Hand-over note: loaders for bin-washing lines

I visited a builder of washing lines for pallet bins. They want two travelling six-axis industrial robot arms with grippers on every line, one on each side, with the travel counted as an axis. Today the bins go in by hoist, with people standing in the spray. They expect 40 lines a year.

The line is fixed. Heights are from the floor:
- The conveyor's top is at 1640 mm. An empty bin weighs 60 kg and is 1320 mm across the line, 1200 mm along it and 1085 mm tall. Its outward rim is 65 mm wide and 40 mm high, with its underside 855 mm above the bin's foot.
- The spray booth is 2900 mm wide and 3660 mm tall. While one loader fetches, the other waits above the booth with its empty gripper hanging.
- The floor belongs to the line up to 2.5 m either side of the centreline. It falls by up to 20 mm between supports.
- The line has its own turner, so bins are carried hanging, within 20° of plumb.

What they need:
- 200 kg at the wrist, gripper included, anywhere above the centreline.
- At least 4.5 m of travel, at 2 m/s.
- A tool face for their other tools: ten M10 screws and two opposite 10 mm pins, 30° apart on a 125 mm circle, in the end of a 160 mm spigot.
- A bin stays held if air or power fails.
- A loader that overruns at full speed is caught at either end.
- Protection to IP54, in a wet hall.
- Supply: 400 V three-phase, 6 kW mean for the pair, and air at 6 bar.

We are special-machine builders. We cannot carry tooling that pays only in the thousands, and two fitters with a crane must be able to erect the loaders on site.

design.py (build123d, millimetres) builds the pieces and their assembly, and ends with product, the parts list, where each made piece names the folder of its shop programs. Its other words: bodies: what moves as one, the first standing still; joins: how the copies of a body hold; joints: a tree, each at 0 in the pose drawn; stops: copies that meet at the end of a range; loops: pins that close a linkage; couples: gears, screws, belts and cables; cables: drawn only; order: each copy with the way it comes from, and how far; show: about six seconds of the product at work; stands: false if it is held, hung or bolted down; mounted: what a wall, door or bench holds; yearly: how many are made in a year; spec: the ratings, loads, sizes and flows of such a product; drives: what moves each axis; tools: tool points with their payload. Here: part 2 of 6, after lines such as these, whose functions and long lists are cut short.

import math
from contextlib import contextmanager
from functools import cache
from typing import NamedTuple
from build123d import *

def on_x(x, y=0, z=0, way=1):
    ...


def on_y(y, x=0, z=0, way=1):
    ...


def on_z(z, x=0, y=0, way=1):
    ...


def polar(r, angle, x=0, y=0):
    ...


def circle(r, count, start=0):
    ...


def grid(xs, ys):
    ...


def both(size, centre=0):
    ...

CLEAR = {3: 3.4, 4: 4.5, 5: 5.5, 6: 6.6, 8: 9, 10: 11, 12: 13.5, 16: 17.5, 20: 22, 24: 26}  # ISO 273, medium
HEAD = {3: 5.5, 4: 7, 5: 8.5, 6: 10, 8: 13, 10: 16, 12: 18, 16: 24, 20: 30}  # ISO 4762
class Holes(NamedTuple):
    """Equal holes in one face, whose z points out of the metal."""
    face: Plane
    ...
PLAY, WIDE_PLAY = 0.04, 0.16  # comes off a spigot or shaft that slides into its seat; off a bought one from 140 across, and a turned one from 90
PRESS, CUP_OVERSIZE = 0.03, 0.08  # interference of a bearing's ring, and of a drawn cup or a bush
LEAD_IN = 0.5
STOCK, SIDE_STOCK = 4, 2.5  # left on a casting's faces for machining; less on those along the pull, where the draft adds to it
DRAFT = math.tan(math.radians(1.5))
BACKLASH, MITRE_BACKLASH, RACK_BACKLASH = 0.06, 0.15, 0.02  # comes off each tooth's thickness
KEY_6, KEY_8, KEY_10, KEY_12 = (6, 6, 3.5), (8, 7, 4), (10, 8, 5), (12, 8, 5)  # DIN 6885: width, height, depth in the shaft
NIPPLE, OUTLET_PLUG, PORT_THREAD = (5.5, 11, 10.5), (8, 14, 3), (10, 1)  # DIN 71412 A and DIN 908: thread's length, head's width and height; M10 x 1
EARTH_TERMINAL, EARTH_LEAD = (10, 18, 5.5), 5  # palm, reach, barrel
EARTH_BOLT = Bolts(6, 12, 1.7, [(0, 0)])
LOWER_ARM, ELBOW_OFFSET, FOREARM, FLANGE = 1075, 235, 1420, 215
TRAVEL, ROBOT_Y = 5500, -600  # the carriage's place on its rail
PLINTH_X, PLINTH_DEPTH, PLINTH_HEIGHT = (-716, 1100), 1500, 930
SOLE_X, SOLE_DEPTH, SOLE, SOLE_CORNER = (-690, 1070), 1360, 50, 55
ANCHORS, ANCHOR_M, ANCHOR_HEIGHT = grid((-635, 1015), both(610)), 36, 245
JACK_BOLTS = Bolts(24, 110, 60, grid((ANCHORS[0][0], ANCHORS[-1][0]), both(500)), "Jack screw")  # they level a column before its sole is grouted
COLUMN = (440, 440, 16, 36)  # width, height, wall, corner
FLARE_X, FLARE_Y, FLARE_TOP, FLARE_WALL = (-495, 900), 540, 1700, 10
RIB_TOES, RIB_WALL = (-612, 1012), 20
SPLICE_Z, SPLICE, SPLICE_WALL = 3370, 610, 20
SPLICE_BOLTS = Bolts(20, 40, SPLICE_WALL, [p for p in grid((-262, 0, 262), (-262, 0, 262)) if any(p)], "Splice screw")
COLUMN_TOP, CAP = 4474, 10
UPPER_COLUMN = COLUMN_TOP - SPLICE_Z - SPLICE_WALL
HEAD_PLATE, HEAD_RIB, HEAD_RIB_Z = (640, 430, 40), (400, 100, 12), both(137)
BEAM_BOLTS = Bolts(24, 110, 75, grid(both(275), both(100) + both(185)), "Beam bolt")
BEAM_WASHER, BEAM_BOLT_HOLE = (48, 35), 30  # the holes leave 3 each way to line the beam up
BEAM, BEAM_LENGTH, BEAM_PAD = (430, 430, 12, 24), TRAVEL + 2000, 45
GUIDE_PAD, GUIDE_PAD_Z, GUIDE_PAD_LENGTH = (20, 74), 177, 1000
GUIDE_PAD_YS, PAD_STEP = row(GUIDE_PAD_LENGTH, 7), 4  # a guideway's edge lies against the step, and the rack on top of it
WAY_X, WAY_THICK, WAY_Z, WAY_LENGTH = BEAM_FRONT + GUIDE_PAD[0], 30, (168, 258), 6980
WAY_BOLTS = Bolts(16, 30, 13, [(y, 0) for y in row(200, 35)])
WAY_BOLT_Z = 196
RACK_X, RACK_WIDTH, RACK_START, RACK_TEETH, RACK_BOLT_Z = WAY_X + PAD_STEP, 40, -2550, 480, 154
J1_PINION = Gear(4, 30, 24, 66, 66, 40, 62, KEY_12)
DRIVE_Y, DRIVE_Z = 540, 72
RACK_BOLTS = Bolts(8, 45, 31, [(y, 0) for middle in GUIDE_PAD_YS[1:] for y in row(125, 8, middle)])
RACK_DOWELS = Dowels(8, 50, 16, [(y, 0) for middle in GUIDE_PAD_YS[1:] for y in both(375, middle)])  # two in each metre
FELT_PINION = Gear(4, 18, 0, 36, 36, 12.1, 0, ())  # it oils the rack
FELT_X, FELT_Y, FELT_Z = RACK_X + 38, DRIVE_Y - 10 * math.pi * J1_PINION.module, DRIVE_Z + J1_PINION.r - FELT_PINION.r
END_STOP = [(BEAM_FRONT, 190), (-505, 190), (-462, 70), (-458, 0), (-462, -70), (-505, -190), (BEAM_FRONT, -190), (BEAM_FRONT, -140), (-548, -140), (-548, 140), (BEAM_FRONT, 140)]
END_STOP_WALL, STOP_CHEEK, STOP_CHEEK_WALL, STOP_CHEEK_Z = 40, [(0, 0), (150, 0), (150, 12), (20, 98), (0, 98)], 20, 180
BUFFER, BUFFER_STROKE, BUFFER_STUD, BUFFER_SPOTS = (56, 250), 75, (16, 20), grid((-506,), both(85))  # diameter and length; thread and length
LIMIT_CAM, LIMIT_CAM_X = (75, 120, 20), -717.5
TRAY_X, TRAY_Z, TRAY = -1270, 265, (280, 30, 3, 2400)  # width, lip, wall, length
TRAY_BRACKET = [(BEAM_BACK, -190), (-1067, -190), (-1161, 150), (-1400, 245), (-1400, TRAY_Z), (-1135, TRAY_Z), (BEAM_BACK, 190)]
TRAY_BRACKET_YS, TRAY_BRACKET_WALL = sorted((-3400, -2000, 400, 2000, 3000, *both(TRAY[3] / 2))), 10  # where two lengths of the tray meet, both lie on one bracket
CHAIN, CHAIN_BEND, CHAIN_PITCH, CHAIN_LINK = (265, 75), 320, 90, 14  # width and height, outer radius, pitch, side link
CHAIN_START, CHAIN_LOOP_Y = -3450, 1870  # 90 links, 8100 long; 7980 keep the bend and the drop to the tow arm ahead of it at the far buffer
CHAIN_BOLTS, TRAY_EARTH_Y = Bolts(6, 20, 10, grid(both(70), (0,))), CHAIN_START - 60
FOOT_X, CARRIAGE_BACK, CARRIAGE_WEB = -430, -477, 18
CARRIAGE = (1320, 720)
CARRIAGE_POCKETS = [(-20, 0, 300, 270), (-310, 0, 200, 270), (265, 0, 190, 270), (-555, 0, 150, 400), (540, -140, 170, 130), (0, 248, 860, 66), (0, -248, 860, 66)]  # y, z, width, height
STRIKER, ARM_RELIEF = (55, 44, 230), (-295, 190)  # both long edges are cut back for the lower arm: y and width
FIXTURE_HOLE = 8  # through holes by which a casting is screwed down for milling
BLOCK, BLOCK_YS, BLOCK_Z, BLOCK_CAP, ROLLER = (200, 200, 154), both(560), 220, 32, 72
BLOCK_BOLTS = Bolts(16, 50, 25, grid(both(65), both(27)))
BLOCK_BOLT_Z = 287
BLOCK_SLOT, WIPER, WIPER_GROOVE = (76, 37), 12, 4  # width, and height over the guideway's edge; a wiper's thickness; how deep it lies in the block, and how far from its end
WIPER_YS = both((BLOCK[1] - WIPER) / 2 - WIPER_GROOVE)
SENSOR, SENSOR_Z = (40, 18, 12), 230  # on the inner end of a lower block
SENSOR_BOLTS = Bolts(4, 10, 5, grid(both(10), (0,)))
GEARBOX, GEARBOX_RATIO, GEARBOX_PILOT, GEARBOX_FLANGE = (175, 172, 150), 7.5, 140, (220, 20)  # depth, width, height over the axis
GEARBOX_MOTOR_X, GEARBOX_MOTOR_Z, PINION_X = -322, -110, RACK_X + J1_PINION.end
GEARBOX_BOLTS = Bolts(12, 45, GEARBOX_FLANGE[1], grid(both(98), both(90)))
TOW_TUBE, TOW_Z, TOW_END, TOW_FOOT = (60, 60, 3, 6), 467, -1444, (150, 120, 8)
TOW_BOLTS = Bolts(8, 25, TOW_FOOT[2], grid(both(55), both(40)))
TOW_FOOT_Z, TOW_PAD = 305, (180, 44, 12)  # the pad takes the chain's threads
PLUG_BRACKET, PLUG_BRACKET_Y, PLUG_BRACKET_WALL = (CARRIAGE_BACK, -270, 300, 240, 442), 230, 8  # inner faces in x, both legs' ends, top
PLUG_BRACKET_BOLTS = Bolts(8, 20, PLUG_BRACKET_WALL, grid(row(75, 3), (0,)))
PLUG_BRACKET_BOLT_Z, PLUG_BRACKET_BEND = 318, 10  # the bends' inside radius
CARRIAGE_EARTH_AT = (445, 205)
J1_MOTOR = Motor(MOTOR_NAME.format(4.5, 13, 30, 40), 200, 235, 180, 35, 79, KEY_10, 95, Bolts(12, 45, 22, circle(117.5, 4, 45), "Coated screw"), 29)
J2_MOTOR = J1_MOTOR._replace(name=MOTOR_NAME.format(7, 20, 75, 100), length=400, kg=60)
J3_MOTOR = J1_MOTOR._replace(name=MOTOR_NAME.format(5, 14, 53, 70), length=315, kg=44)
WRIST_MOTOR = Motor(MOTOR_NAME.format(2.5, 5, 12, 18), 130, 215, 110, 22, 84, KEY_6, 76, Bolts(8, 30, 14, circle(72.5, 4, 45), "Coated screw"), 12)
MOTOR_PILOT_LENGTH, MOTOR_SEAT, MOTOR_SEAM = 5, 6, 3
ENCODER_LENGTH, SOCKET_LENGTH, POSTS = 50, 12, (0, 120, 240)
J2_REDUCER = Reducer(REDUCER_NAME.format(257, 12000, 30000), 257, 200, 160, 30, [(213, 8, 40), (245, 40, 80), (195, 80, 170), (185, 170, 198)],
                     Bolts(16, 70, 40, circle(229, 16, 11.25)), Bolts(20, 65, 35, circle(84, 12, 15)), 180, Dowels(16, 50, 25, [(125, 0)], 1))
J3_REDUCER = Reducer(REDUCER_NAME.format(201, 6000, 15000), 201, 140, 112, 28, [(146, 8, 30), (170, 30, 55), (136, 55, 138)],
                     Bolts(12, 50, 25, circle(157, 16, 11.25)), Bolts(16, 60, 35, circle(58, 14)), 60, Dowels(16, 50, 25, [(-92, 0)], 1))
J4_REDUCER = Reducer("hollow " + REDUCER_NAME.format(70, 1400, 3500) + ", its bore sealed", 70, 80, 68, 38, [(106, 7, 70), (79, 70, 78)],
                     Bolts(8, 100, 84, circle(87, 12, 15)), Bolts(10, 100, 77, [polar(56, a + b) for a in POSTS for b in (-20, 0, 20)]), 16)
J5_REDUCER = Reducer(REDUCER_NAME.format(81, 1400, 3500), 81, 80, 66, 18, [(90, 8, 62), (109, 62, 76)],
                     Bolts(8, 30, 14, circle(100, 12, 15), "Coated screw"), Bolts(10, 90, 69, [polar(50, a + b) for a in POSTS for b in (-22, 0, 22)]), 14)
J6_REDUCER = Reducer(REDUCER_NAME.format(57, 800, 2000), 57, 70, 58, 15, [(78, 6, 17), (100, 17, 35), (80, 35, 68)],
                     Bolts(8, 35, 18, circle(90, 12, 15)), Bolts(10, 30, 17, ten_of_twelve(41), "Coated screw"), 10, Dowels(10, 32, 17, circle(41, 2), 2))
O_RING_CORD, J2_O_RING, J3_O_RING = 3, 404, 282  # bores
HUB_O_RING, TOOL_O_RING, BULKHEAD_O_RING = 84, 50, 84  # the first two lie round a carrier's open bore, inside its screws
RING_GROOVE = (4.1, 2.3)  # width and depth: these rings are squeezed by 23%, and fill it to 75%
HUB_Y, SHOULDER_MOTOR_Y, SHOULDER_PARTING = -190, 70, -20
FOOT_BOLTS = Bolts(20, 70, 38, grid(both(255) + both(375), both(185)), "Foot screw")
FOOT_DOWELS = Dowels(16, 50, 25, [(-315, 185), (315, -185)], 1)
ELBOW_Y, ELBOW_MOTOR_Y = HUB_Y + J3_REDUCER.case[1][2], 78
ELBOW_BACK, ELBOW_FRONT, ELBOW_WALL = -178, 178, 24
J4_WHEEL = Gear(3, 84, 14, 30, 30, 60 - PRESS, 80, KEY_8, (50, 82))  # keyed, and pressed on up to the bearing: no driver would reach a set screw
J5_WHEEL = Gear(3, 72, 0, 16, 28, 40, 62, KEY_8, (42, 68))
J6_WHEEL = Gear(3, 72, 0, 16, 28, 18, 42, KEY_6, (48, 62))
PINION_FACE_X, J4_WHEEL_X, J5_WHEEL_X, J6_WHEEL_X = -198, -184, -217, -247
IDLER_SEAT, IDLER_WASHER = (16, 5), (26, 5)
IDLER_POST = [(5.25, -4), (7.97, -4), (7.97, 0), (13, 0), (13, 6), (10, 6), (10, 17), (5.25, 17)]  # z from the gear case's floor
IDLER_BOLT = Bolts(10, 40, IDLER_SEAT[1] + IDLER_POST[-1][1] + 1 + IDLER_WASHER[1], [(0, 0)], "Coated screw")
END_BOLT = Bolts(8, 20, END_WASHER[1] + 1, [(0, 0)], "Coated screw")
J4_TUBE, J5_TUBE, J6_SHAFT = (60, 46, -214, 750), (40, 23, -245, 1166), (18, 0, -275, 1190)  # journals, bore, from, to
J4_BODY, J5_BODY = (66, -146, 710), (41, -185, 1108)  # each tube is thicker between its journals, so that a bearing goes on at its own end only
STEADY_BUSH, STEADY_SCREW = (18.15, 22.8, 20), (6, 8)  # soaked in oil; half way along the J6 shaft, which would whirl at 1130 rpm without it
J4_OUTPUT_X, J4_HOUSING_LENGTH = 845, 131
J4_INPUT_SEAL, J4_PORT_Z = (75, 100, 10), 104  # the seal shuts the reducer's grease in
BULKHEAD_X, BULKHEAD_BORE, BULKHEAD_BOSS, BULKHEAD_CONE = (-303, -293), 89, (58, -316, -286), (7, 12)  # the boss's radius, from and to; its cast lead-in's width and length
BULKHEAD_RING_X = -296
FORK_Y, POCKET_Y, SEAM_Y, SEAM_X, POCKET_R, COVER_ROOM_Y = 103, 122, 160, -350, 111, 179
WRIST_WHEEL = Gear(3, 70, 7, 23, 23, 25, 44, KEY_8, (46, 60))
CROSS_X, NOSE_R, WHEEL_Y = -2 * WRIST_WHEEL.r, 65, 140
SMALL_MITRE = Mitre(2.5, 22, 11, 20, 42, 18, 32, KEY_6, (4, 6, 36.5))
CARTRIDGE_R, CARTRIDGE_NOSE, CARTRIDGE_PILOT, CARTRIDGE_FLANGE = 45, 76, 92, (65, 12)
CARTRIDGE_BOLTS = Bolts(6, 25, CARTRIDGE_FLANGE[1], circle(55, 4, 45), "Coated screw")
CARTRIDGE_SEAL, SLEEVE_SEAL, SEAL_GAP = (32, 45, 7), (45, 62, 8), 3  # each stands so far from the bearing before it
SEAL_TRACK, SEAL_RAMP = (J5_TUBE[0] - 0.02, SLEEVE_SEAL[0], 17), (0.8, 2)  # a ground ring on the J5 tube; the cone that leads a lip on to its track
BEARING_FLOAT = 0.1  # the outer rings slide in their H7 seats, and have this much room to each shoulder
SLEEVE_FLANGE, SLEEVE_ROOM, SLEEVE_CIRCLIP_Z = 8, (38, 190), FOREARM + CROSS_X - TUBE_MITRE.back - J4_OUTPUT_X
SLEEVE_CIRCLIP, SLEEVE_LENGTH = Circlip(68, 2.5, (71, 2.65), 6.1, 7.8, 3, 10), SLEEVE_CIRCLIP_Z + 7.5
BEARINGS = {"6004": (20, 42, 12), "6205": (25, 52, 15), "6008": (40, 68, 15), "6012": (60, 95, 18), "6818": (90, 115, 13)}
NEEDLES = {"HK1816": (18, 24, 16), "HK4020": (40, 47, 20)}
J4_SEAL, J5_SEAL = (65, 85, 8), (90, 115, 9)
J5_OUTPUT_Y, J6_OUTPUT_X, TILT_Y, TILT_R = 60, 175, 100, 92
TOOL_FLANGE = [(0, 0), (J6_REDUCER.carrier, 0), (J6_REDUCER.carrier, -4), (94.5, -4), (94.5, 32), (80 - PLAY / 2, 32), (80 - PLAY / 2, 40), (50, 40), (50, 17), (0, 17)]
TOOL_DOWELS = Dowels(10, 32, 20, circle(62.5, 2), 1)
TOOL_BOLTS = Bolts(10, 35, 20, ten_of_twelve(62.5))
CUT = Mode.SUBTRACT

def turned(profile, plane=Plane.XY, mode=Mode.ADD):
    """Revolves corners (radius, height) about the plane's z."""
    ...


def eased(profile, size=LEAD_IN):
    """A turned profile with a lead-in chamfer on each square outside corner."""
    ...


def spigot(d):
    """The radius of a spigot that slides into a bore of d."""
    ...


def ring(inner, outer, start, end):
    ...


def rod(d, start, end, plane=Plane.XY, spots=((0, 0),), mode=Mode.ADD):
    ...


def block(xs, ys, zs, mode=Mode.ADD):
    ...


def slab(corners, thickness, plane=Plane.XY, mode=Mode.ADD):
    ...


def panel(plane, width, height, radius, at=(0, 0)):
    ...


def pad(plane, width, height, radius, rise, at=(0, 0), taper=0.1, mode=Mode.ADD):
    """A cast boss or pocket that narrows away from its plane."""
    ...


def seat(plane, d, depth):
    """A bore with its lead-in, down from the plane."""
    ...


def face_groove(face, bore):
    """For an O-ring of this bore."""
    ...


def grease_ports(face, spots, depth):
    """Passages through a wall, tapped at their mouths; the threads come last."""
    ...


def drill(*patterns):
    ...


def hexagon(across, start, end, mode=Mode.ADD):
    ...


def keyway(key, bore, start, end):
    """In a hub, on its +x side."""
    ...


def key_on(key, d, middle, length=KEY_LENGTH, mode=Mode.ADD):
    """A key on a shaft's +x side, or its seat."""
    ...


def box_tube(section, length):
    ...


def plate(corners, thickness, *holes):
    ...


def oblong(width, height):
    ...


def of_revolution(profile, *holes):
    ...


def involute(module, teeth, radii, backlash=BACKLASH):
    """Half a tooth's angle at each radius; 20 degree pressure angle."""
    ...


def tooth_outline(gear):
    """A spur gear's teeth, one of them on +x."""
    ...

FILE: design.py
def make_bearing_ring(code, outer):
    """One ring of a ball bearing; the balls go with the inner ring and run in the outer ring's groove."""
    bore, outside, width = BEARINGS[code]
    a, b = (bore - 0.01) / 2, outside / 2  # ISO 492: the bore lies under its nominal size
    middle, ball = (a + b) / 2, 0.27 * (b - a)
    if outer:
        lip, top = a + 0.68 * (b - a), middle + ball + 0.05
        return of_revolution([(lip, 0), (b, 0), (b, width), (lip, width), (lip, width / 2 + ball + 0.05), (top, width / 2 + ball + 0.05), (top, width / 2 - ball - 0.05), (lip, width / 2 - ball - 0.05)])
    land = a + 0.32 * (b - a)
    return of_revolution([(a, 0), (land, 0), (land, width / 2 - ball), (middle + ball / 2, width / 2 - ball), (middle + ball, width / 2 - ball / 2), (middle + ball, width / 2 + ball / 2), (middle + ball / 2, width / 2 + ball), (land, width / 2 + ball), (land, width), (a, width)])


def make_needle_bearing(code):
    """A drawn cup is oversize until it is pressed in."""
    bore, outside, width = NEEDLES[code]
    return of_revolution(eased(ring(bore / 2 + PLAY / 2, (outside + CUP_OVERSIZE) / 2, 0, width)))


def make_shaft_seal(shaft, outside, width):
    """DIN 3760, form A"""
    a, b = shaft / 2, outside / 2
    return of_revolution([(a + 1.5, 0), (b, 0), (b, width), (b - 2, width), (b - 2, 2), (a + 3.5, 2), (a + 3.5, width - 1), (a + 1.5, width - 1), (a, width - 3)])


def make_circlip(clip):
    """It thins toward its gap, which looks to -y."""
    r = clip.groove[0] / 2
    way = 1 if 2 * r < clip.d else -1
    reach = r + way * 0.55 * clip.lug
    lugs = [polar(reach, a) for a in both(math.degrees(math.asin((clip.gap + 0.8 * clip.lug) / 2 / reach)), -90)]
    with BuildPart() as circlip:
        with BuildSketch():
            for (radius, off), mode in zip(sorted([(r, 0), (r + way * 0.8 * clip.back, way * 0.2 * clip.back)], reverse=True), (Mode.ADD, CUT)):
                with Locations((0, off)):
                    Circle(radius, mode=mode)
            with Locations(*lugs):
                Circle(0.45 * clip.lug)
                Circle(clip.hole / 2, mode=CUT)
            Rectangle(clip.gap, 2 * r, align=(Align.CENTER, Align.MAX), mode=CUT)
        extrude(amount=clip.thick)
    return circlip.part


def make_thrust_washer(sizes):
    return of_revolution(ring(sizes[0] / 2, sizes[1] / 2, 0, sizes[2]))


def make_o_ring(bore, cord):
    with BuildPart() as o_ring:
        Torus((bore + cord) / 2, cord / 2)
    return o_ring.part


def make_grease_nipple():
    r, (length, across, height) = PORT_THREAD[0] / 2, NIPPLE
    with BuildPart() as nipple:
        turned([(0, -length), (r - 0.6, -length), (r, 0.6 - length), (r, 0), (3, 0), (3, 3), (2.45, 4.4), (2.45, 5.8), (3.25, 6.8), (3.25, 7.9), (1.6, height), (0, height)])
        with BuildSketch():
            RegularPolygon(across / 2, 6, major_radius=False, rotation=30)
        extrude(amount=3)
        rod(2, height - 0.5, height, mode=CUT)
        with Locations((0, 0, height - 0.9)):
            Sphere(0.9)  # the ball that closes it
        rod(2.5, -length, 3, mode=CUT)
    return nipple.part


def make_outlet_plug():
    r, (length, collar, height) = PORT_THREAD[0] / 2, OUTLET_PLUG
    with BuildPart() as plug:
        turned(eased([(0, -length), (r, -length), (r, 0), (collar / 2, 0), (collar / 2, height), (0, height)]))
        hexagon(5, height - 5, height, CUT)
    return plug.part


def make_earth_terminal():
    palm, reach, barrel = EARTH_TERMINAL
    with BuildPart() as terminal:
        rod(palm, 0, EARTH_BOLT.grip)
        slab([(0, -palm / 2), (palm / 2, -palm / 2), (reach - 6, -barrel / 3), (reach - 6, barrel / 3), (palm / 2, palm / 2), (0, palm / 2)], EARTH_BOLT.grip)
        rod(barrel, reach - 8, reach, on_x(0, 0, barrel / 2 + 0.1))
        rod(EARTH_BOLT.m + 0.4, 0, EARTH_BOLT.grip, mode=CUT)
    return terminal.part


def make_clip_band(clip):
    (thick, width), end = clip.band, clip.reach + 1.2 * clip.m
    r, bend, upper = clip.height - thick / 2, 1.5 + thick / 2, clip.bolt.grip - thick / 2
    fall = math.degrees(math.asin((clip.height - upper - bend) / (r + bend)))
    knee = polar(r + bend, fall)[0]
    with BuildPart() as band:
        with BuildLine(Plane.XZ) as path:
            Line((end, thick / 2), (0, thick / 2))
            CenterArc((0, clip.height), r, -90, -270 - fall)
            CenterArc((knee, upper + bend), bend, 180 - fall, 90 + fall)
            Line((knee, upper), (end, upper))
        with BuildSketch(on_x(end, 0, thick / 2, -1)):
            Rectangle(width, thick)
        sweep(path=path.line)
        rod(clip.bolt.m + 0.3, -5, 5, spots=clip.bolt.spots, mode=CUT)
        fillet(band.edges().filter_by(Axis.Z).group_by(Axis.X)[-1], 0.4 * width)
    return band.part


def make_clip_liner(clip):
    (band, width), (thick, wide) = clip.band, clip.liner
    with BuildPart() as liner:
        with BuildSketch(Plane.YZ) as channel:
            for middle, size, mode in (((band + thick - 0.8) / 2, (wide, band + thick + 0.8), Mode.ADD), (band / 2, (width + 0.1, band + 0.1), CUT), (-0.5, (width - 4, 1.2), CUT)):
                with Locations((0, middle)):
                    Rectangle(*size, mode=mode)
        extrude(amount=clip.run)
        revolve(channel.sketch, Axis((0, 0, clip.height), (0, 1, 0)), clip.arc)
        split(bisect_by=Plane.XY)
    return liner.part


# ---------------------------------------------------------------- motors: z = 0 is the flange's face, the shaft points to -z

def motor_rooms(motor):
    """From and to along z: front bearing, winding, rear bearing, brake."""
    end = motor.length
    return (4, 18), (28, end - 72), (end - 66, end - 52), (end - 46, end - 8)


def motor_socket(motor):
    """The keyed socket for power and brake: on the flank, or on the end where motors stand side by side."""
    half, end = motor.square / 2, motor.length
    return ((motor.encoder / 2 + 2, 0.9 * half), both(14), (end - 6, end + 24)) if motor is WRIST_MOTOR else ((0.9 * half, half + 14), both(19), (end - 88, end - 50))


def encoder_socket(motor):
    """The keyed socket's foot, likewise."""
    return on_z(motor.length + ENCODER_LENGTH) if motor is WRIST_MOTOR else on_x(-motor.encoder / 2, 0, motor.length + 34, -1)


def motor_end_thread(motor):
    return [END_BOLT.tapped(on_z(-motor.reach, way=-1))] if motor is WRIST_MOTOR else []


def make_motor_frame(motor):
    half, flange = motor.square / 2, motor.bolts.grip
    front, winding, rear, brake = motor_rooms(motor)
    corner = math.hypot(*motor.bolts.spots[0]) - HEAD[motor.bolts.m] / 2 - 2
    with BuildPart() as frame:
        extrude(panel(Plane.XY, motor.square, motor.square, 0.12 * motor.square), flange)
        with BuildSketch(Plane.XY.offset(flange)):
            Rectangle(motor.square - 2, motor.square - 2)
            Rectangle(2 * corner, 2 * corner, rotation=45, mode=Mode.INTERSECT)
        extrude(amount=brake[0] - flange)
        turned([(0, brake[0]), (0.95 * half, brake[0]), (0.95 * half, motor.length - 6), (0.88 * half, motor.length), (0, motor.length)])
        turned(eased(ring(0, spigot(motor.pilot), -MOTOR_PILOT_LENGTH, 1)))
        block(*motor_socket(motor))
        if motor in (J2_MOTOR, J3_MOTOR):
            block(both(half), both(MOTOR_SEAM / 2), (motor.length - MOTOR_SEAM, motor.length), CUT)
        rod(motor.shaft + 7, -MOTOR_PILOT_LENGTH, motor.length, mode=CUT)
        rod(motor.shaft + 15, front[1], rear[0], mode=CUT)
        for room, d in ((front, 2.2 * motor.shaft), (winding, 1.72 * half), (rear, 2.2 * motor.shaft), (brake, 1.6 * half)):
            rod(d, *room, mode=CUT)
        drill(motor.bolts.clear(on_z(flange)))
    return frame.part


def make_motor_stator(motor):
    half, (start, end) = motor.square / 2, motor_rooms(motor)[1]
    bore, outside = 0.52 * half, 0.86 * half
    return of_revolution([(bore + 4, start + 2), (outside - 6, start + 2), (outside - 6, start + 20), (outside, start + 20), (outside, end - 20), (outside - 6, end - 20),
                          (outside - 6, end - 2), (bore + 4, end - 2), (bore + 4, end - 20), (bore, end - 20), (bore, start + 20), (bore + 4, start + 20)])


def make_motor_rotor(motor):
    front, winding, rear, brake = motor_rooms(motor)
    shoulder = PINION_FACE_X - ELBOW_BACK if motor is WRIST_MOTOR else -4
    with BuildPart() as rotor:
        turned(eased(ring(0, (motor.shaft - PLAY) / 2, -motor.reach, 0)))
        rod(motor.shaft + 6, shoulder, motor.length - 1)
        rod(motor.shaft + 14, front[1] + 0.05, rear[0] - 0.05)
        rod(0.52 * motor.square - 2, winding[0] + 20, winding[1] - 20)  # magnets
        rod(0.6 * motor.square, brake[0] + 6, brake[0] + 10)  # brake disc
        rod(10, 0, motor.length + 22)
        rod(0.6 * motor.encoder, motor.length + 18, motor.length + 20)  # code disc
        key_on(motor.key, motor.shaft, (shoulder - motor.reach) / 2, motor.reach + shoulder - 12)
        drill(*motor_end_thread(motor))
    return rotor.part


def make_motor_bearing(motor):
    return of_revolution(ring(motor.shaft / 2 + 3.03, 1.1 * motor.shaft - 0.03, 0.03, 13.97))


def make_motor_brake(motor):
    start, end = motor_rooms(motor)[3]
    with BuildPart() as brake:
        turned(ring(motor.shaft / 2 + 5, 0.4 * motor.square, start, end))
        rod(0.6 * motor.square + 2, start + 5.8, start + 10.2, mode=CUT)
    return brake.part


def make_motor_encoder(motor):
    r, start = motor.encoder / 2, motor.length
    with BuildPart() as encoder:
        turned([(6, start), (r, start), (r, start + ENCODER_LENGTH - 8), (r - 6, start + ENCODER_LENGTH), (0, start + ENCODER_LENGTH), (0, start + 26), (r - 6, start + 26), (r - 6, start + 12), (6, start + 12)])
        rod(16, -4, SOCKET_LENGTH, encoder_socket(motor))
    return encoder.part


# ---------------------------------------------------------------- reducers

def reducer_rooms(reducer):
    """The main bearings' width and height, and the end plates' thickness."""
    return round(0.13 * reducer.length), round(0.13 * reducer.carrier), round(0.3 * reducer.length)


def reducer_holes(reducer):
    """In the case, and in the carrier."""
    flange, through = reducer.case[1], reducer in (J4_REDUCER, J5_REDUCER)
    if reducer is J4_REDUCER:
        case = reducer.case_bolts.tapped(on_z(flange[1]))
    else:
        case = reducer.case_bolts.clear(on_z(flange[2]))
    return case, reducer.carrier_bolts.clear(on_z(reducer.length), 11, reducer.length) if through else reducer.carrier_bolts.tapped(on_z(0, way=-1))


def make_reducer_case(reducer):
    width, height, plate_ = reducer_rooms(reducer)
    outside = [(spigot(2 * r), z) for r, *span in reducer.case for z in span]
    with BuildPart() as case:
        turned(eased([(reducer.carrier + 0.5, outside[0][1]), *outside, (reducer.carrier + 0.5, outside[-1][1])]))
        rod(2 * (reducer.carrier + height), plate_ - width, reducer.length - plate_ + width, mode=CUT)
        for bore in {J2_REDUCER.name: [J2_O_RING], J3_REDUCER.name: [J3_O_RING]}.get(reducer.name, []):
            face_groove(on_z(reducer.case[1][2]), bore)
        drill(reducer_holes(reducer)[0])
    return case.part


def reducer_posts(reducer, grow, plane):
    """The three posts that join the end plates, and the three crankshafts between them."""
    inner, outer = max(reducer.bore + 7, 0.55 * reducer.carrier) - grow, reducer.carrier - 3 + grow
    with BuildSketch(plane) as posts:
        for a in POSTS:
            with BuildLine():
                wide = 31 + grow
                ThreePointArc(polar(inner, a - wide), polar(inner, a), polar(inner, a + wide))
                Line(polar(inner, a + wide), polar(outer, a + wide))
                ThreePointArc(polar(outer, a + wide), polar(outer, a), polar(outer, a - wide))
                Line(polar(outer, a - wide), polar(inner, a - wide))
            make_face()
        with PolarLocations((reducer.bore + reducer.carrier) / 2, 3, 60):
            Circle(0.27 * (reducer.carrier - reducer.bore))
    return posts.sketch


def make_reducer_carrier(reducer):
    plate_ = reducer_rooms(reducer)[2]
    with BuildPart() as carrier:
        turned(eased(ring(reducer.bore + 0.05, spigot(2 * reducer.carrier), 0, plate_)))
        extrude(reducer_posts(reducer, 0, Plane.XY.offset(plate_)), reducer.length - 2 * plate_, dir=(0, 0, 1))
        turned(eased(ring(reducer.bore + 0.05, spigot(2 * reducer.carrier), reducer.length - plate_, reducer.length)))
        drill(reducer_holes(reducer)[1])
        if reducer.dowels:
            drill(reducer.dowels.entered(on_z(0, way=-1)))
    return carrier.part


def make_reducer_disc(reducer):
    """A lobed disc; the ring's pins are left out"""
    width, height, plate_ = reducer_rooms(reducer)
    tip, lobes, thick = reducer.carrier + height - 0.5, 39, reducer.length / 2 - plate_ - 0.55
    with BuildPart() as disc:
        with BuildSketch():
            Circle(tip)
            with PolarLocations(tip + 0.015 * tip, lobes):
                Circle(0.045 * tip, mode=CUT)
            Circle(reducer.bore + 2, mode=CUT)
        extrude(amount=thick)
        extrude(reducer_posts(reducer, 1, Plane.XY), thick, dir=(0, 0, 1), mode=CUT)
    return disc.part


def make_reducer_bearing(reducer):
    width, height, _ = reducer_rooms(reducer)
    return of_revolution(eased(ring(reducer.carrier + 0.02, reducer.carrier + height, 0, width)))

def make_reducer_input(reducer):
    """The input gear, with a socket for its motor or tube, or a stub for its wheel."""
    plate_, end = reducer_rooms(reducer)[2], reducer.length
    with BuildPart() as gear:
        rod(2 * reducer.bore, 8, end + 0.5 * (reducer is not J5_REDUCER))
        rod(2 * reducer.bore + 3, plate_ + 0.05, end - plate_ - 0.05)
        if reducer in (J2_REDUCER, J3_REDUCER):
            motor, flange = (J2_MOTOR, SHOULDER_MOTOR_Y) if reducer is J2_REDUCER else (J3_MOTOR, ELBOW_MOTOR_Y)
            mouth = flange - HUB_Y - 8
            rod(2 * reducer.bore - 2, end, mouth)
            seat(on_z(mouth), motor.shaft, motor.reach - 6)
            keyway(motor.key, motor.shaft, mouth - motor.reach + 6, mouth)
        elif reducer is J4_REDUCER:
            floor = J4_OUTPUT_X - J4_TUBE[3] - 1
            turned(eased(ring(0, J4_INPUT_SEAL[0] / 2, end - 4, floor + 38), 2))
            seat(on_z(floor + 38), J4_TUBE[0] + PLAY, 38)
            keyway(KEY_8, J4_TUBE[0], floor, floor + 38)
            rod(J4_TUBE[1], 0, floor, mode=CUT)
        elif reducer is J5_REDUCER:
            turned(eased(ring(0, (WRIST_WHEEL.bore - PLAY) / 2, end - 1, end + WRIST_WHEEL.length - 1)))
            key_on(KEY_8, WRIST_WHEEL.bore, end + WRIST_WHEEL.length / 2)
            drill(J5_INPUT_THREAD)
        else:
            journal, _, width = BEARINGS["6205"]
            rod(2 * reducer.bore, end, J6_OUTPUT_X - SMALL_MITRE.back - width)
            turned(eased(ring(0, journal / 2, end, J6_OUTPUT_X - SMALL_MITRE.back - 0.5)))
            turned(eased(ring(0, SMALL_MITRE.bore / 2, end, J6_OUTPUT_X - SMALL_MITRE.front)))
            key_on(KEY_6, SMALL_MITRE.bore, J6_OUTPUT_X - (SMALL_MITRE.front + SMALL_MITRE.back) / 2)
            turned(ring(reducer.bore - 4, reducer.bore + 1, end - 14, end - 4), mode=CUT)
    return gear.part


J5_INPUT_THREAD = END_BOLT.tapped(on_z(J5_REDUCER.length + WRIST_WHEEL.length - 1))


def make_input_bearing():
    return of_revolution(ring(J6_REDUCER.bore - 3.97, J6_REDUCER.bore + 0.01, J6_REDUCER.length - 13.97, J6_REDUCER.length - 4.03))


# ---------------------------------------------------------------- gears and shafts

def gear_blank(gear):
    """Turned out to the teeth's tips. A wide hub has a nose that bears on one ring of a bearing only; the idler has a shoulder for its bearing."""
    tip, hub, bore = gear.r + gear.module, gear.hub / 2, gear.bore / 2
    nose = [(bore + 5, 0), (hub, 1.5)] if hub > bore + 6 else [(hub, 0)]
    front = [*nose, (hub, gear.start)] * (gear.start > 0)
    back = [(hub, gear.end), (hub, gear.length)] * (gear.end < gear.length)
    inside = [(bore, gear.length), (bore, 0)] if gear.key else [(bore, gear.length), (bore, 4), (bore - 3, 4), (bore - 3, 0)]
    return [(tip, z) if r > tip - 1 else (r, z) for r, z in eased([*front, (tip, gear.start), (tip, gear.end), *back, *inside]) if r < tip]


def set_screw_hole(gear):
    """Through the hub, square to the key."""
    middle = gear.start / 2 if gear.start else (gear.end + gear.length) / 2
    return Holes(on_y(gear.hub / 2, 0, middle), [(0, 0)], 6, (gear.hub - gear.bore) / 2 + 1, "tap", True)


def make_gear(gear):
    with BuildPart() as wheel:
        rim = gear.r - 2 * gear.module
        turned([(min(r, rim), z) for r, z in gear_blank(gear)])
        if gear.key:
            keyway(gear.key, gear.bore, 0, gear.length)
        if gear.holes:
            rod(gear.holes[0], gear.start, gear.end, spots=circle(gear.holes[1], 6, 30), mode=CUT)
        if gear in (J5_WHEEL, J6_WHEEL):
            drill(set_screw_hole(gear))
        teeth = Face(tooth_outline(gear), [Wire.make_circle(rim)])
        extrude(Pos(0, 0, gear.start) * teeth, gear.end - gear.start, dir=(0, 0, 1))
    return wheel.part


def mitre_thread(gear):
    """For the set screw, square to the key."""
    m, _, z = gear.set_screw
    return Holes(on_y(gear.hub / 2, 0, z), [(0, 0)], m, (gear.hub - gear.bore) / 2 + 1, "tap", True)


def make_mitre_gear(gear):
    """Straight teeth that all point at the apex, one of them on +x."""
    cone, lean = gear.module * gear.teeth / math.sqrt(2), math.sqrt(0.5)
    heights = [gear.module * k for k in (-1.25, -0.5, 0.25, 1)]
    halves = involute(gear.module, gear.teeth / lean, [cone + h for h in heights], MITRE_BACKLASH)
    flank = [((cone + h) / (cone - h), half / lean) for h, half in zip(heights, halves)]
    tooth = [(slope, -half) for slope, half in flank] + flank[::-1]
    heel = [((cone + h) * lean, (cone - h) * lean) for h in (gear.module * 1.1, -2 * gear.module)]
    toe = [(r * (1 - gear.face / cone), z * (1 - gear.face / cone)) for r, z in heel]
    with BuildPart() as mitre:
        for z in (gear.front / 2, gear.back):
            with BuildSketch(Plane.XY.offset(z)):
                Polygon(*[polar(slope * z, 360 * k / gear.teeth + a) for k in range(gear.teeth) for slope, a in tooth], align=None)
        loft(ruled=True)
        floor = max(gear.front, toe[1][1])
        turned([(0, floor), (toe[1][0], floor), *[toe[1]] * (floor > toe[1][1]), toe[0], heel[0], heel[1], (gear.hub / 2, heel[1][1] + 3), (gear.hub / 2, gear.back), (0, gear.back)], mode=Mode.INTERSECT)
        seat(on_z(gear.back), gear.bore, gear.back)
        keyway(gear.key, gear.bore, 0, gear.back)
        drill(mitre_thread(gear))
    return mitre.part


def key_middles(shaft):
    """Along the forearm: under the wheel, and at the front end."""
    return {J4_TUBE: (J4_WHEEL_X - J4_WHEEL.length / 2, J4_TUBE[3] - 18), J5_TUBE: (J5_WHEEL_X - J5_WHEEL.length / 2, J5_TUBE[3] - 13), J6_SHAFT: (J6_WHEEL_X - J6_WHEEL.length / 2, J6_SHAFT[3] - 12)}[shaft]


def shaft_profile(shaft):
    """Journals with lead-ins, and the body between them. The J4 tube has a hardened and plunge-ground track for its seal, and a seat for the needle bearing inside."""
    outside, bore, start, end = shaft
    r, a = outside / 2, bore / 2
    edge = 0.3 if shaft is J5_TUBE else LEAD_IN
    rear, front = [(r - edge, start), (r, start + edge)], [(r, end - edge), (r - edge, end), (a, end)]
    if shaft is J6_SHAFT:
        return [(a, start), *rear, *front]
    body, first, last = J4_BODY if shaft is J4_TUBE else J5_BODY
    if shaft is J5_TUBE:
        return [(a, start), *rear, (r, first), (body / 2, first), (body / 2, last), (r, last), *front]
    (_, cup, width), track, shoulder = NEEDLES["HK4020"], J4_SEAL[0] / 2, ELBOW_BACK + J4_SEAT
    return [(a, start + width), (cup / 2, start + width), (cup / 2, start + LEAD_IN), (cup / 2 + LEAD_IN, start), *rear, (r, shoulder), (track - SEAL_RAMP[0], shoulder), (track, shoulder + SEAL_RAMP[1]), (track, first),
            (body / 2, first + 1), (body / 2, last - LEAD_IN), (body / 2 - LEAD_IN, last), (r, last), *front]


def drive_shaft(shaft, key, *holes):
    with BuildPart() as part:
        turned(shaft_profile(shaft))
        for middle in key_middles(shaft):
            key_on(key, shaft[0], middle, mode=CUT)
        drill(*holes)
    return part.part


def make_j4_tube():
    return drive_shaft(J4_TUBE, KEY_8)


NEEDLE_SEATS = [Holes(mouth, [(0, 0)], *NEEDLES["HK1816"][1:], "ream", sunk=(NEEDLES["HK1816"][1] + 2 * LEAD_IN, 0)) for mouth in (on_z(J5_TUBE[2], way=-1), on_z(J5_TUBE[3]))]
STEADY_THREAD = Holes(on_y(J5_BODY[0] / 2, 0, sum(J5_TUBE[2:]) / 2), [(0, 0)], STEADY_SCREW[0], (J5_BODY[0] - J5_TUBE[1]) / 2 + 1, "tap", True)


def make_j5_tube():
    return drive_shaft(J5_TUBE, KEY_8, *NEEDLE_SEATS, STEADY_THREAD)


def make_j6_shaft():
    return drive_shaft(J6_SHAFT, KEY_6)


CROSS_SHAFT_END = WHEEL_Y + WRIST_WHEEL.length - 1
CROSS_SHAFT_THREAD = END_BOLT.tapped(on_z(CROSS_SHAFT_END))


def cross_shaft_profile(mitre):
    stub, collar, journal, wheel = mitre.bore / 2, 16, BEARINGS["6205"][0] / 2, (WRIST_WHEEL.bore - PLAY) / 2
    return eased([(0, mitre.front), (stub, mitre.front), (stub, mitre.back), (collar, mitre.back), (collar, CARTRIDGE_NOSE), (journal, CARTRIDGE_NOSE),
                  (journal, WHEEL_Y), (wheel, WHEEL_Y + 1), (wheel, CROSS_SHAFT_END), (0, CROSS_SHAFT_END)])


def cross_shaft_keys(mitre):
    return (mitre.key, mitre.bore, (mitre.front + mitre.back) / 2), (KEY_8, WRIST_WHEEL.bore, WHEEL_Y + WRIST_WHEEL.length / 2)


def make_cross_shaft(mitre):
    with BuildPart() as shaft:
        turned(cross_shaft_profile(mitre))
        for key, d, middle in cross_shaft_keys(mitre):
            key_on(key, d, middle, mode=CUT)
        drill(CROSS_SHAFT_THREAD)
    return shaft.part


CARTRIDGE_SEAL_Y = CARTRIDGE_NOSE + BEARINGS["6205"][2] + SEAL_GAP + CARTRIDGE_SEAL[2]  # its shoulder


def cartridge_profile():
    _, outside, width = BEARINGS["6205"]
    deep, seal = width + BEARING_FLOAT, CARTRIDGE_SEAL[1] / 2
    r, nose, pilot, (flange, thick) = outside / 2, CARTRIDGE_R - PLAY / 2, (CARTRIDGE_PILOT - WIDE_PLAY) / 2, CARTRIDGE_FLANGE
    return eased([(r, CARTRIDGE_NOSE), (nose, CARTRIDGE_NOSE), (nose, FORK_Y), (pilot, FORK_Y + 2), (pilot, POCKET_Y), (flange, POCKET_Y), (flange, POCKET_Y + thick), (r + 10, POCKET_Y + thick),
                  (r + 10, WHEEL_Y), (r, WHEEL_Y), (r, WHEEL_Y - deep), (seal - 2.5, WHEEL_Y - deep), (seal - 2.5, CARTRIDGE_SEAL_Y), (seal, CARTRIDGE_SEAL_Y),
                  (seal, CARTRIDGE_NOSE + deep), (r, CARTRIDGE_NOSE + deep)])


CARTRIDGE_HOLES = CARTRIDGE_BOLTS.clear(on_z(POCKET_Y + CARTRIDGE_FLANGE[1]))


def make_bearing_cartridge():
    return of_revolution(cartridge_profile(), CARTRIDGE_HOLES)


SLEEVE_NOSE, SLEEVE_SEAL_Z = (BULKHEAD_BORE - WIDE_PLAY) / 2, SLEEVE_CIRCLIP_Z - BEARINGS["6008"][2] - SEAL_GAP - SLEEVE_SEAL[2]  # radius; the seal's shoulder
SLEEVE_GROOVE = BULKHEAD_BORE / 2 - RING_GROOVE[1], both(RING_GROOVE[0] / 2, FOREARM + BULKHEAD_RING_X - J4_OUTPUT_X)  # radius; from and to


def sleeve_profile():
    _, outside, width = BEARINGS["6008"]
    r, flange, pilot = outside / 2, J4_REDUCER.carrier - WIDE_PLAY / 2, CARTRIDGE_R - WIDE_PLAY / 2
    seal, (room, depth) = SLEEVE_SEAL[1] / 2, SLEEVE_ROOM
    return eased([(room, 0), (flange, 0), (flange, SLEEVE_FLANGE), (pilot, SLEEVE_FLANGE), (pilot, 34), (SLEEVE_NOSE, 36), (SLEEVE_NOSE, SLEEVE_LENGTH), (r, SLEEVE_LENGTH), (r, SLEEVE_CIRCLIP_Z - width),
                  (seal, SLEEVE_CIRCLIP_Z - width), (seal, SLEEVE_SEAL_Z), (seal - 3, SLEEVE_SEAL_Z), (seal - 3, depth + 10), (room, depth)])


SLEEVE_HOLES = J4_REDUCER.carrier_bolts.clear(on_z(0, way=-1), depth=SLEEVE_FLANGE)


def make_input_sleeve():
    with BuildPart() as sleeve:
        turned(sleeve_profile())
        turned(ring(SLEEVE_GROOVE[0], CARTRIDGE_R, *SLEEVE_GROOVE[1]), mode=CUT)
        rod(SLEEVE_CIRCLIP.groove[0], 0, SLEEVE_CIRCLIP.groove[1], on_z(SLEEVE_CIRCLIP_Z), mode=CUT)
        drill(SLEEVE_HOLES)
    return sleeve.part


def idler_post_profile():
    """The drilled bore keeps its square edges."""
    bore = IDLER_POST[0][0]
    return [IDLER_POST[0], *[p for p in eased(IDLER_POST) if p[0] > bore + 1], IDLER_POST[-1]]


def make_idler_post():
    return of_revolution(idler_post_profile())


def make_idler_washer():
    return of_revolution(ring(CLEAR[IDLER_BOLT.m] / 2, IDLER_WASHER[0] / 2, 0, IDLER_WASHER[1]))


TOOL_FLANGE_HOLES = [J6_REDUCER.carrier_bolts.clear(on_z(J6_REDUCER.carrier_bolts.grip)), J6_REDUCER.dowels.pressed(on_z(J6_REDUCER.carrier_bolts.grip), J6_REDUCER.carrier_bolts.grip),
                     Holes(on_z(40), TOOL_BOLTS.spots, 10, 20, "tap"), TOOL_DOWELS.pressed(on_z(40))]


def make_tool_flange():
    """It is blind, and is the lid of the J6 reducer's oil."""
    with BuildPart() as flange:
        turned(eased(TOOL_FLANGE))
        face_groove(on_z(0, way=-1), TOOL_O_RING)
        drill(*TOOL_FLANGE_HOLES)
    return flange.part


# ---------------------------------------------------------------- columns and beam

def make_plinth():
    with BuildPart() as plinth:
        block(PLINTH_X, both(PLINTH_DEPTH / 2), (-PLINTH_HEIGHT, 0))
        rod(ANCHOR_M, 0, ANCHOR_HEIGHT, spots=ANCHORS)
    return plinth.part


JACK_HOLES = JACK_BOLTS.tapped(on_z(SOLE), SOLE)


def make_sole_plate():
    with BuildPart() as sole:
        extrude(panel(Plane.XY, SOLE_X[1] - SOLE_X[0], SOLE_DEPTH, SOLE_CORNER, (sum(SOLE_X) / 2, 0)), SOLE)
        drill(Holes(on_z(SOLE), ANCHORS, 64, SOLE, through=True), JACK_HOLES)
    return sole.part


def make_lower_column():
    return box_tube(COLUMN, SPLICE_Z - SPLICE_WALL - SOLE)


def make_upper_column():
    return box_tube(COLUMN, UPPER_COLUMN)


def flare_slope(reach):
    """The length and the lean of a plate that stands so far from the column's axis."""
    run, rise = abs(reach) - COLUMN[0] / 2, FLARE_TOP - SOLE
    return math.hypot(run, rise), math.degrees(math.atan2(run, rise))


def make_flare_face():
    height = flare_slope(FLARE_Y)[0]
    return plate([(FLARE_X[0], 0), (FLARE_X[1], 0), (COLUMN[0] / 2, height), (-COLUMN[0] / 2, height)], FLARE_WALL)


def make_flare_side(side):
    height = flare_slope(FLARE_X[side])[0]
    return plate([(-FLARE_Y, 0), (FLARE_Y, 0), (COLUMN[0] / 2, height), (-COLUMN[0] / 2, height)], FLARE_WALL)


def make_flare_rib(side):
    lean = math.radians(flare_slope(FLARE_X[side])[1])
    skin, rise = FLARE_WALL / math.cos(lean), FLARE_TOP - SOLE
    return plate([(abs(FLARE_X[side]) + skin, 0), (abs(RIB_TOES[side]), 0), (COLUMN[0] / 2 + skin + 14, rise), (COLUMN[0] / 2 + skin, rise)], RIB_WALL)


SPLICE_VENT = Holes(on_z(SPLICE_WALL), [(0, 0)], 300, SPLICE_WALL, through=True)
LOWER_SPLICE_HOLES = SPLICE_BOLTS.tapped(on_z(SPLICE_WALL), SPLICE_WALL)
UPPER_SPLICE_HOLES = SPLICE_BOLTS.clear(on_z(SPLICE_WALL))._replace(sunk=(2.24 * SPLICE_BOLTS.m, 0))


def make_lower_splice_flange():
    return plate(oblong(SPLICE, SPLICE), SPLICE_WALL, SPLICE_VENT, LOWER_SPLICE_HOLES)


def make_upper_splice_flange():
    return plate(oblong(SPLICE, SPLICE), SPLICE_WALL, SPLICE_VENT, UPPER_SPLICE_HOLES)


def tube_cap(section):
    with BuildPart() as cap:
        extrude(panel(Plane.XY, section[0] - 8, section[1] - 8, section[3] - 4), CAP)
        rod(12, 0, CAP, spots=[(0, 30 - section[1] / 2)], mode=CUT)  # vent
    return cap.part


def make_column_cap():
    return tube_cap(COLUMN)


HEAD_PLATE_HOLES = Holes(on_z(HEAD_PLATE[2]), BEAM_BOLTS.spots, BEAM_BOLT_HOLE, HEAD_PLATE[2], through=True)
BEAM_PAD_HOLES = BEAM_BOLTS.tapped(on_z(BEAM_PAD), BEAM_PAD)


def make_head_plate():
    return plate(oblong(*HEAD_PLATE[:2]), HEAD_PLATE[2], HEAD_PLATE_HOLES)


def make_head_rib():
    length, width, wall = HEAD_RIB
    corner = COLUMN[3]
    return plate([(0, 8), (corner, 0), (length, 0), (length, 15), (30, width), (0, width)], wall)


def make_beam_half():
    return box_tube(BEAM, BEAM_LENGTH / 2)


def make_beam_cap():
    return tube_cap(BEAM)


def make_beam_pad():
    return plate(oblong(*HEAD_PLATE[:2]), BEAM_PAD, BEAM_PAD_HOLES)


def guide_pad_holes(under_rack):
    """The same pattern comes again on each pad."""
    mine = lambda fasteners, z: fasteners._replace(spots=[(y, z - GUIDE_PAD_Z) for y, _ in fasteners.spots if abs(y) < GUIDE_PAD_LENGTH / 2])
    low, high = GUIDE_PAD[0], GUIDE_PAD[0] + PAD_STEP
    for_rack = [mine(RACK_BOLTS, RACK_BOLT_Z).tapped(on_z(high), high), mine(RACK_DOWELS, RACK_BOLT_Z).pressed(on_z(high), high)]
    return [mine(WAY_BOLTS, WAY_BOLT_Z).tapped(on_z(low), low), *for_rack * under_rack]


def make_guide_pad(under_rack):
    """x along the rail, z off the beam."""
    thick, width = GUIDE_PAD
    with BuildPart() as pad_:
        slab(oblong(GUIDE_PAD_LENGTH, width), thick + PAD_STEP)
        block(both(GUIDE_PAD_LENGTH), (WAY_Z[0] - GUIDE_PAD_Z, width), (thick, thick + PAD_STEP), CUT)
        drill(*guide_pad_holes(under_rack))
    return pad_.part


def make_guideway():
    """x along the rail, y up from its screws, z off its pad."""
    with BuildPart() as way:
        block(both(WAY_LENGTH / 2), [z - WAY_BOLT_Z for z in WAY_Z], (0, WAY_THICK))
        drill(WAY_BOLTS.clear(on_z(WAY_THICK), WAY_THICK - WAY_BOLTS.grip))
    return way.part


def make_rack():
    """In the guideway's frame; a gap lies over the pinion as it stands."""
    m, line, slope = J1_PINION.module, DRIVE_Z + J1_PINION.r - RACK_BOLT_Z, math.tan(math.radians(20))
    pitch, flank = math.pi * m, lambda h: math.pi * m / 4 - RACK_BACKLASH / 2 - h * slope
    first = ROBOT_Y + DRIVE_Y + pitch * (0.5 + round((RACK_START - ROBOT_Y - DRIVE_Y) / pitch))
    teeth = [(first + k * pitch + side * flank(h), line - h) for k in range(RACK_TEETH) for side, h in ((-1, -1.25 * m), (-1, m), (1, m), (1, -1.25 * m))]
    top = WAY_Z[0] - RACK_BOLT_Z
    holes = RACK_BOLTS.clear(on_z(RACK_WIDTH), RACK_WIDTH - RACK_BOLTS.grip), RACK_DOWELS.entered(on_z(0, way=-1), RACK_WIDTH)
    return plate([(teeth[0][0], top), *teeth, (teeth[-1][0], top)], RACK_WIDTH, *holes)


END_STOP_HOLES = Holes(on_z(END_STOP_WALL), BUFFER_SPOTS, BUFFER_STUD[0], BUFFER_STUD[1] + 4, "tap")


def make_end_stop():
    return plate(END_STOP, END_STOP_WALL, END_STOP_HOLES)


def make_stop_cheek():
    return plate(STOP_CHEEK, STOP_CHEEK_WALL)


def make_buffer():
    """Barrel, rod and button, at rest and in one piece"""
    (d, length), (stud, reach) = BUFFER, BUFFER_STUD
    button = length - 15
    barrel = button - BUFFER_STROKE
    return of_revolution([(0, -reach), (stud / 2, -reach), (stud / 2, 0), (d / 2, 0), (d / 2, barrel - 3), (d / 2 - 3, barrel), (9, barrel), (9, button), (22, button), (22, length - 3), (19, length), (0, length)])


def make_limit_cam():
    return plate(oblong(*LIMIT_CAM[:2]), LIMIT_CAM[2])


def make_tray_bracket():
    return plate(TRAY_BRACKET, TRAY_BRACKET_WALL)


def folded(corners, wall, width, plane, radius=None):
    """Sheet of one thickness along the corners of its middle line. The inside radius is one thickness, if none is given."""
    with BuildSketch(plane) as section:
        with BuildLine() as middle:
            FilletPolyline(*corners, radius=(radius or wall) + wall / 2)
        trace(middle.line, wall)
    extrude(section.sketch, width / 2, both=True)


TRAY_HOLES = [bolts.clear(on_z(TRAY[2], 0, y + TRAY[3]), depth=TRAY[2]) for bolts, y in ((CHAIN_BOLTS, CHAIN_START + 40), (EARTH_BOLT, TRAY_EARTH_Y))]


def make_chain_tray():
    width, lip, wall, length = TRAY
    x = (width - wall) / 2
    with BuildPart() as tray:
        folded([(-x, lip), (-x, wall / 2), (x, wall / 2), (x, lip)], wall, length, Plane.XZ)
        drill(*TRAY_HOLES)
    return tray.part


def make_chain_lying_run():
    """The energy chain's fixed end with the socket box, and the links that lie in the tray. z = 0 is the tray's floor."""
    width, height = CHAIN
    end = ROBOT_Y + CHAIN_LOOP_Y
    with BuildPart() as run:
        block(both(width / 2), (CHAIN_START, end), (0, height))
        block(both(width / 2 - CHAIN_LINK), (CHAIN_START + 80, end), (CHAIN_BOLTS.grip, height), CUT)
        with Locations(*[(x, y, height) for x in both(width / 2) for y in range(CHAIN_START + 260, end, CHAIN_PITCH)]):
            Box(2 * CHAIN_LINK + 2, 8, height, mode=CUT)
        block((-200, -width / 2 + CHAIN_LINK), (CHAIN_START, CHAIN_START + 200), (32, 100))
        rod(44, 0, 16, on_x(-200, CHAIN_START + 100, 66, -1), grid(both(55), (0,)))  # sockets for the cabinet's cables
        drill(CHAIN_BOLTS.clear(on_z(height, 0, CHAIN_START + 40), height - CHAIN_BOLTS.grip))
    return run.part


TOW_PAD_Z = TOW_Z + TOW_TUBE[0] / 2 + TOW_PAD[2]
CHAIN_END_Z = TOW_PAD_Z - TRAY_Z - TRAY[2]


def make_chain_moving_run():
    """The bend and the upper run, which go with the carriage as one piece"""
    width, height = CHAIN
    start, low, top, r = BLOCK_YS[0] - 30, CHAIN_END_Z + height / 2, 2 * CHAIN_BEND - height / 2, CHAIN_BEND - height / 2
    with BuildPart() as run:
        with BuildSketch(Plane.YZ):
            with BuildLine() as middle:
                Line((start, low), (start + 120, low))
                half = ((start + 120 + CHAIN_LOOP_Y) / 2, (low + top) / 2)
                TangentArc((start + 120, low), half, tangent=(1, 0))
                TangentArc((CHAIN_LOOP_Y, top), half, tangent=(-1, 0))
                ThreePointArc((CHAIN_LOOP_Y, top), (CHAIN_LOOP_Y + r, CHAIN_BEND), (CHAIN_LOOP_Y, height / 2))
            trace(middle.line, height)
        extrude(amount=width / 2, both=True)
        path = Wire(middle.line.edges())
        joints = [(path.position_at(s / path.length), path.tangent_at(s / path.length)) for s in range(2 * CHAIN_PITCH, int(path.length) - 2 * CHAIN_PITCH, CHAIN_PITCH)]
        with Locations(*[Plane((0, p.X, p.Y), x_dir=(1, 0, 0), z_dir=(0, t.X, t.Y)).location * Pos(0, side * height / 2) for p, t in joints for side in (-1, 1)]):
            Box(width + 2, 12, 8, mode=CUT)
        for xs, z in ((both(width), CHAIN_BOLTS.grip + 1), ((-width, CHAIN_LINK + 1 - width / 2), height + 1), ((width / 2 - CHAIN_LINK - 1, width), height + 1)):
            block(xs, (0, CHAIN_LOOP_Y + CHAIN_BEND), (-1, z), CUT)
        drill(CHAIN_BOLTS.clear(on_z(CHAIN_END_Z + height, 0, BLOCK_YS[0]), height - CHAIN_BOLTS.grip))
    return run.part


# ---------------------------------------------------------------- carriage

FOOT_HOLES = FOOT_BOLTS.tapped(on_x(FOOT_X, SHOULDER_PARTING), FOOT_X - CARRIAGE_BACK + STOCK)
BLOCK_HOLES = [BLOCK_BOLTS.clear(on_x(CARRIAGE_BACK + BLOCK_BOLTS.grip, y, z)) for y in BLOCK_YS for z in both(BLOCK_BOLT_Z)]
CARRIAGE_EARTH = on_x(FOOT_X, *CARRIAGE_EARTH_AT)

CARRIAGE_HOLES = [FOOT_HOLES, *BLOCK_HOLES, EARTH_BOLT.tapped(CARRIAGE_EARTH), GEARBOX_BOLTS.tapped(on_x(FOOT_X, DRIVE_Y, DRIVE_Z)), PLUG_BRACKET_BOLTS.tapped(on_x(CARRIAGE_BACK, PLUG_BRACKET_Y, PLUG_BRACKET_BOLT_Z, -1))]
FELT_SEAT = on_x(CARRIAGE_BACK - STOCK, FELT_Y, FELT_Z, -1)
FELT_PASSAGE = grease_ports(on_x(FOOT_X, FELT_Y, FELT_Z), [(0, 0)], FOOT_X - CARRIAGE_BACK + STOCK)
CARRIAGE_HOLES += [FOOT_DOWELS.pressed(FOOT_HOLES.face), *FELT_PASSAGE, FELT_PASSAGE[-1]._replace(face=FELT_SEAT)]
CARRIAGE_FIXTURE = Holes(on_x(CARRIAGE_BACK + CARRIAGE_WEB), grid((-555, -310, 265), both(95)) + [(540, -140)], FIXTURE_HOLE, CARRIAGE_WEB + STOCK, through=True)
CARRIAGE_SHELF = (BLOCK_YS[1] - 100, BLOCK_BOLT_Z - 52)  # the corners that are cut down for the blocks' screws


@cache
def carriage_casting():
    length, height = CARRIAGE
    back, front = CARRIAGE_BACK - STOCK, FOOT_X + STOCK
    with BuildPart() as casting:
        loft([panel(on_x(x), length - 2 * end, height - 2 * edge, 30) for x, end, edge in ((back, 0, 0), (CARRIAGE_BACK + 20, 1, 4), (front, 2, 66))], ruled=True)
        for y, z, width, tall in CARRIAGE_POCKETS:
            pad(on_x(front, y, z, -1), width, tall, 30, front - CARRIAGE_BACK - CARRIAGE_WEB, taper=0.25, mode=CUT)
        for up in (-1, 1):
            loft([panel(on_x(x), ARM_RELIEF[1] + wider, 100, 12, (ARM_RELIEF[0], up * (height / 2 + 50 - edge))) for x, wider, edge in ((back, 0, 2), (front, 10, 68))], ruled=True, mode=CUT)
        turned([(0, back), (GEARBOX_PILOT / 2 - STOCK - 2, back), (GEARBOX_PILOT / 2 - STOCK, front), (0, front)], on_x(0, DRIVE_Y, DRIVE_Z), CUT)
        for y in both(length / 2 - STRIKER[1] / 2):
            pad(on_x(back, y, 0, -1), *STRIKER[1:], 12, STRIKER[0] - STOCK, taper=DRAFT)
    return casting.part


def make_carriage():
    with BuildPart() as carriage:
        add(carriage_casting())
        block((FOOT_X, FOOT_X + STOCK), both(CARRIAGE[0]), both(CARRIAGE[1]), CUT)
        for up in (-1, 1):
            block((CARRIAGE_BACK - STOCK, CARRIAGE_BACK), both(CARRIAGE[0]), (up * 200, up * CARRIAGE[1]), CUT)
            for side in (-1, 1):
                extrude(panel(on_x(CARRIAGE_BACK + BLOCK_BOLTS.grip), 300, 300, 12, (side * (CARRIAGE_SHELF[0] + 150), up * (CARRIAGE_SHELF[1] + 150))), 30, mode=CUT)
        seat(on_x(FOOT_X, DRIVE_Y, DRIVE_Z), GEARBOX_PILOT, FOOT_X - CARRIAGE_BACK + STOCK)
        drill(*CARRIAGE_HOLES, CARRIAGE_FIXTURE)
    return carriage.part


SENSOR_SEAT = on_y(BLOCK[1] / 2, CARRIAGE_BACK - BLOCK[0] + SENSOR[0] / 2, SENSOR_Z)
ROLLER_BLOCK_THREADS = [BLOCK_BOLTS.tapped(on_x(CARRIAGE_BACK, 0, BLOCK_BOLT_Z)), TOW_BOLTS.tapped(on_x(CARRIAGE_BACK - BLOCK[0], 0, TOW_FOOT_Z, -1)), SENSOR_BOLTS.tapped(SENSOR_SEAT)]


def make_roller_block():
    """Three track rollers in a housing, on the guideway's edge and both its faces."""
    xs, top, middle = (CARRIAGE_BACK - BLOCK[0], CARRIAGE_BACK), BLOCK_Z + BLOCK[2], WAY_X + WAY_THICK / 2
    with BuildPart() as unit:
        block(xs, both(BLOCK[1] / 2), (BLOCK_Z, top - BLOCK_CAP))
        block((xs[0] + 2, xs[1] - 2), both(BLOCK[1] / 2 - 2), (top - BLOCK_CAP, top))
        block(both(BLOCK_SLOT[0] / 2, middle), both(BLOCK[1]), (BLOCK_Z, WAY_Z[1] + BLOCK_SLOT[1]), CUT)
        for y in WIPER_YS:
            block(both(BLOCK_SLOT[0] / 2 + WIPER_GROOVE, middle), both(WIPER / 2, y), (BLOCK_Z, WAY_Z[1] + BLOCK_SLOT[1] + WIPER_GROOVE), CUT)
        rod(ROLLER, *both(40), on_x(middle, 0, WAY_Z[1] + ROLLER / 2 + PLAY))
        rod(ROLLER, BLOCK_Z + 2, WAY_Z[1] - 4, spots=grid(both((WAY_THICK + ROLLER) / 2 + PLAY, middle), (0,)))
        drill(*ROLLER_BLOCK_THREADS)
    return unit.part


def make_way_wiper():
    """It closes one end of a roller block's slot, round the guideway."""
    middle = WAY_X + WAY_THICK / 2
    with BuildPart() as wiper:
        block(both(BLOCK_SLOT[0] / 2 + WIPER_GROOVE, middle), both(WIPER / 2), (BLOCK_Z, WAY_Z[1] + BLOCK_SLOT[1] + WIPER_GROOVE))
        block(both(WAY_THICK / 2 + PLAY, middle), both(WIPER), (BLOCK_Z, WAY_Z[1] + PLAY), CUT)
    return wiper.part


def make_limit_sensor():
    """It looks along -x."""
    with BuildPart() as sensor:
        extrude(panel(Plane.XY, *SENSOR[:2], 2), SENSOR[2])
        drill(SENSOR_BOLTS.clear(on_z(SENSOR[2]), SENSOR[2] - SENSOR_BOLTS.grip))
    return sensor.part


FELT_START = FELT_SEAT.origin.X - FELT_X


def make_felt_axle():
    """Hollow: the oil comes through the carriage, and leaves under the felt. z = 0 on the carriage's back."""
    r, stub, end = (FELT_PINION.bore - 0.1) / 2, PORT_THREAD[0] / 2, FELT_START + FELT_PINION.length + 0.2
    with BuildPart() as axle:
        turned([(0, -9), (stub, -9), (stub, 0), (10, 0), (10, FELT_START - 0.2), (r, FELT_START - 0.2), (r, end), (10, end), (10, end + 3), (0, end + 3)])
        hexagon(22, 0, 10)
        rod(4, -9, end - 10, mode=CUT)
        rod(3, *both(r), on_x(0, 0, end - FELT_PINION.length / 2), mode=CUT)
    return axle.part


def make_felt_pinion():
    with BuildPart() as felt:
        extrude(Face(tooth_outline(FELT_PINION), [Wire.make_circle(FELT_PINION.bore / 2)]), FELT_PINION.length, dir=(0, 0, 1))
    return felt.part


GEARBOX_MOTOR_FACE = on_z(GEARBOX_MOTOR_Z - DRIVE_Z, GEARBOX_MOTOR_X - FOOT_X, way=-1)
GEARBOX_THREADS = J1_MOTOR.bolts.tapped(GEARBOX_MOTOR_FACE)
GEARBOX_SHAFT_END = FOOT_X - PINION_X + J1_PINION.length - 1
GEARBOX_SHAFT_THREAD = END_BOLT.tapped(on_z(GEARBOX_SHAFT_END))


def make_gearbox_case():
    """Origin on the output's axis, in the carriage's face."""
    depth, width, top = GEARBOX
    floor, x = GEARBOX_MOTOR_FACE.origin.Z, GEARBOX_MOTOR_FACE.origin.X
    with BuildPart() as case:
        extrude(panel(Plane.YZ, GEARBOX_FLANGE[0], GEARBOX_FLANGE[0], 10), GEARBOX_FLANGE[1])
        extrude(panel(on_x(GEARBOX_FLANGE[1]), width, top + 60, 10, (0, top / 2 - 30)), depth - GEARBOX_FLANGE[1])
        turned([(0, floor), (76, floor), (76, floor + 60), (84, floor + 64), (84, floor + 84), (76, floor + 88), (76, -58), (0, -58)], on_z(0, x))
        extrude(panel(on_z(floor, x), J1_MOTOR.square, J1_MOTOR.square, 20), 36)
        turned(eased(ring(0, spigot(GEARBOX_PILOT), -1, 60)), on_x(0, way=-1))
        seat(GEARBOX_MOTOR_FACE, J1_MOTOR.pilot, MOTOR_SEAT)
        rod(60.1, floor, -20, on_z(0, x), mode=CUT)
        rod(70, floor + 90, floor + 100, on_z(0, x), mode=CUT)
        rod(54.1, -60, 140, Plane.YZ, mode=CUT)
        rod(80, 60, 140, Plane.YZ, mode=CUT)
        drill(GEARBOX_BOLTS.clear(on_x(GEARBOX_FLANGE[1])), GEARBOX_THREADS)
    return case.part
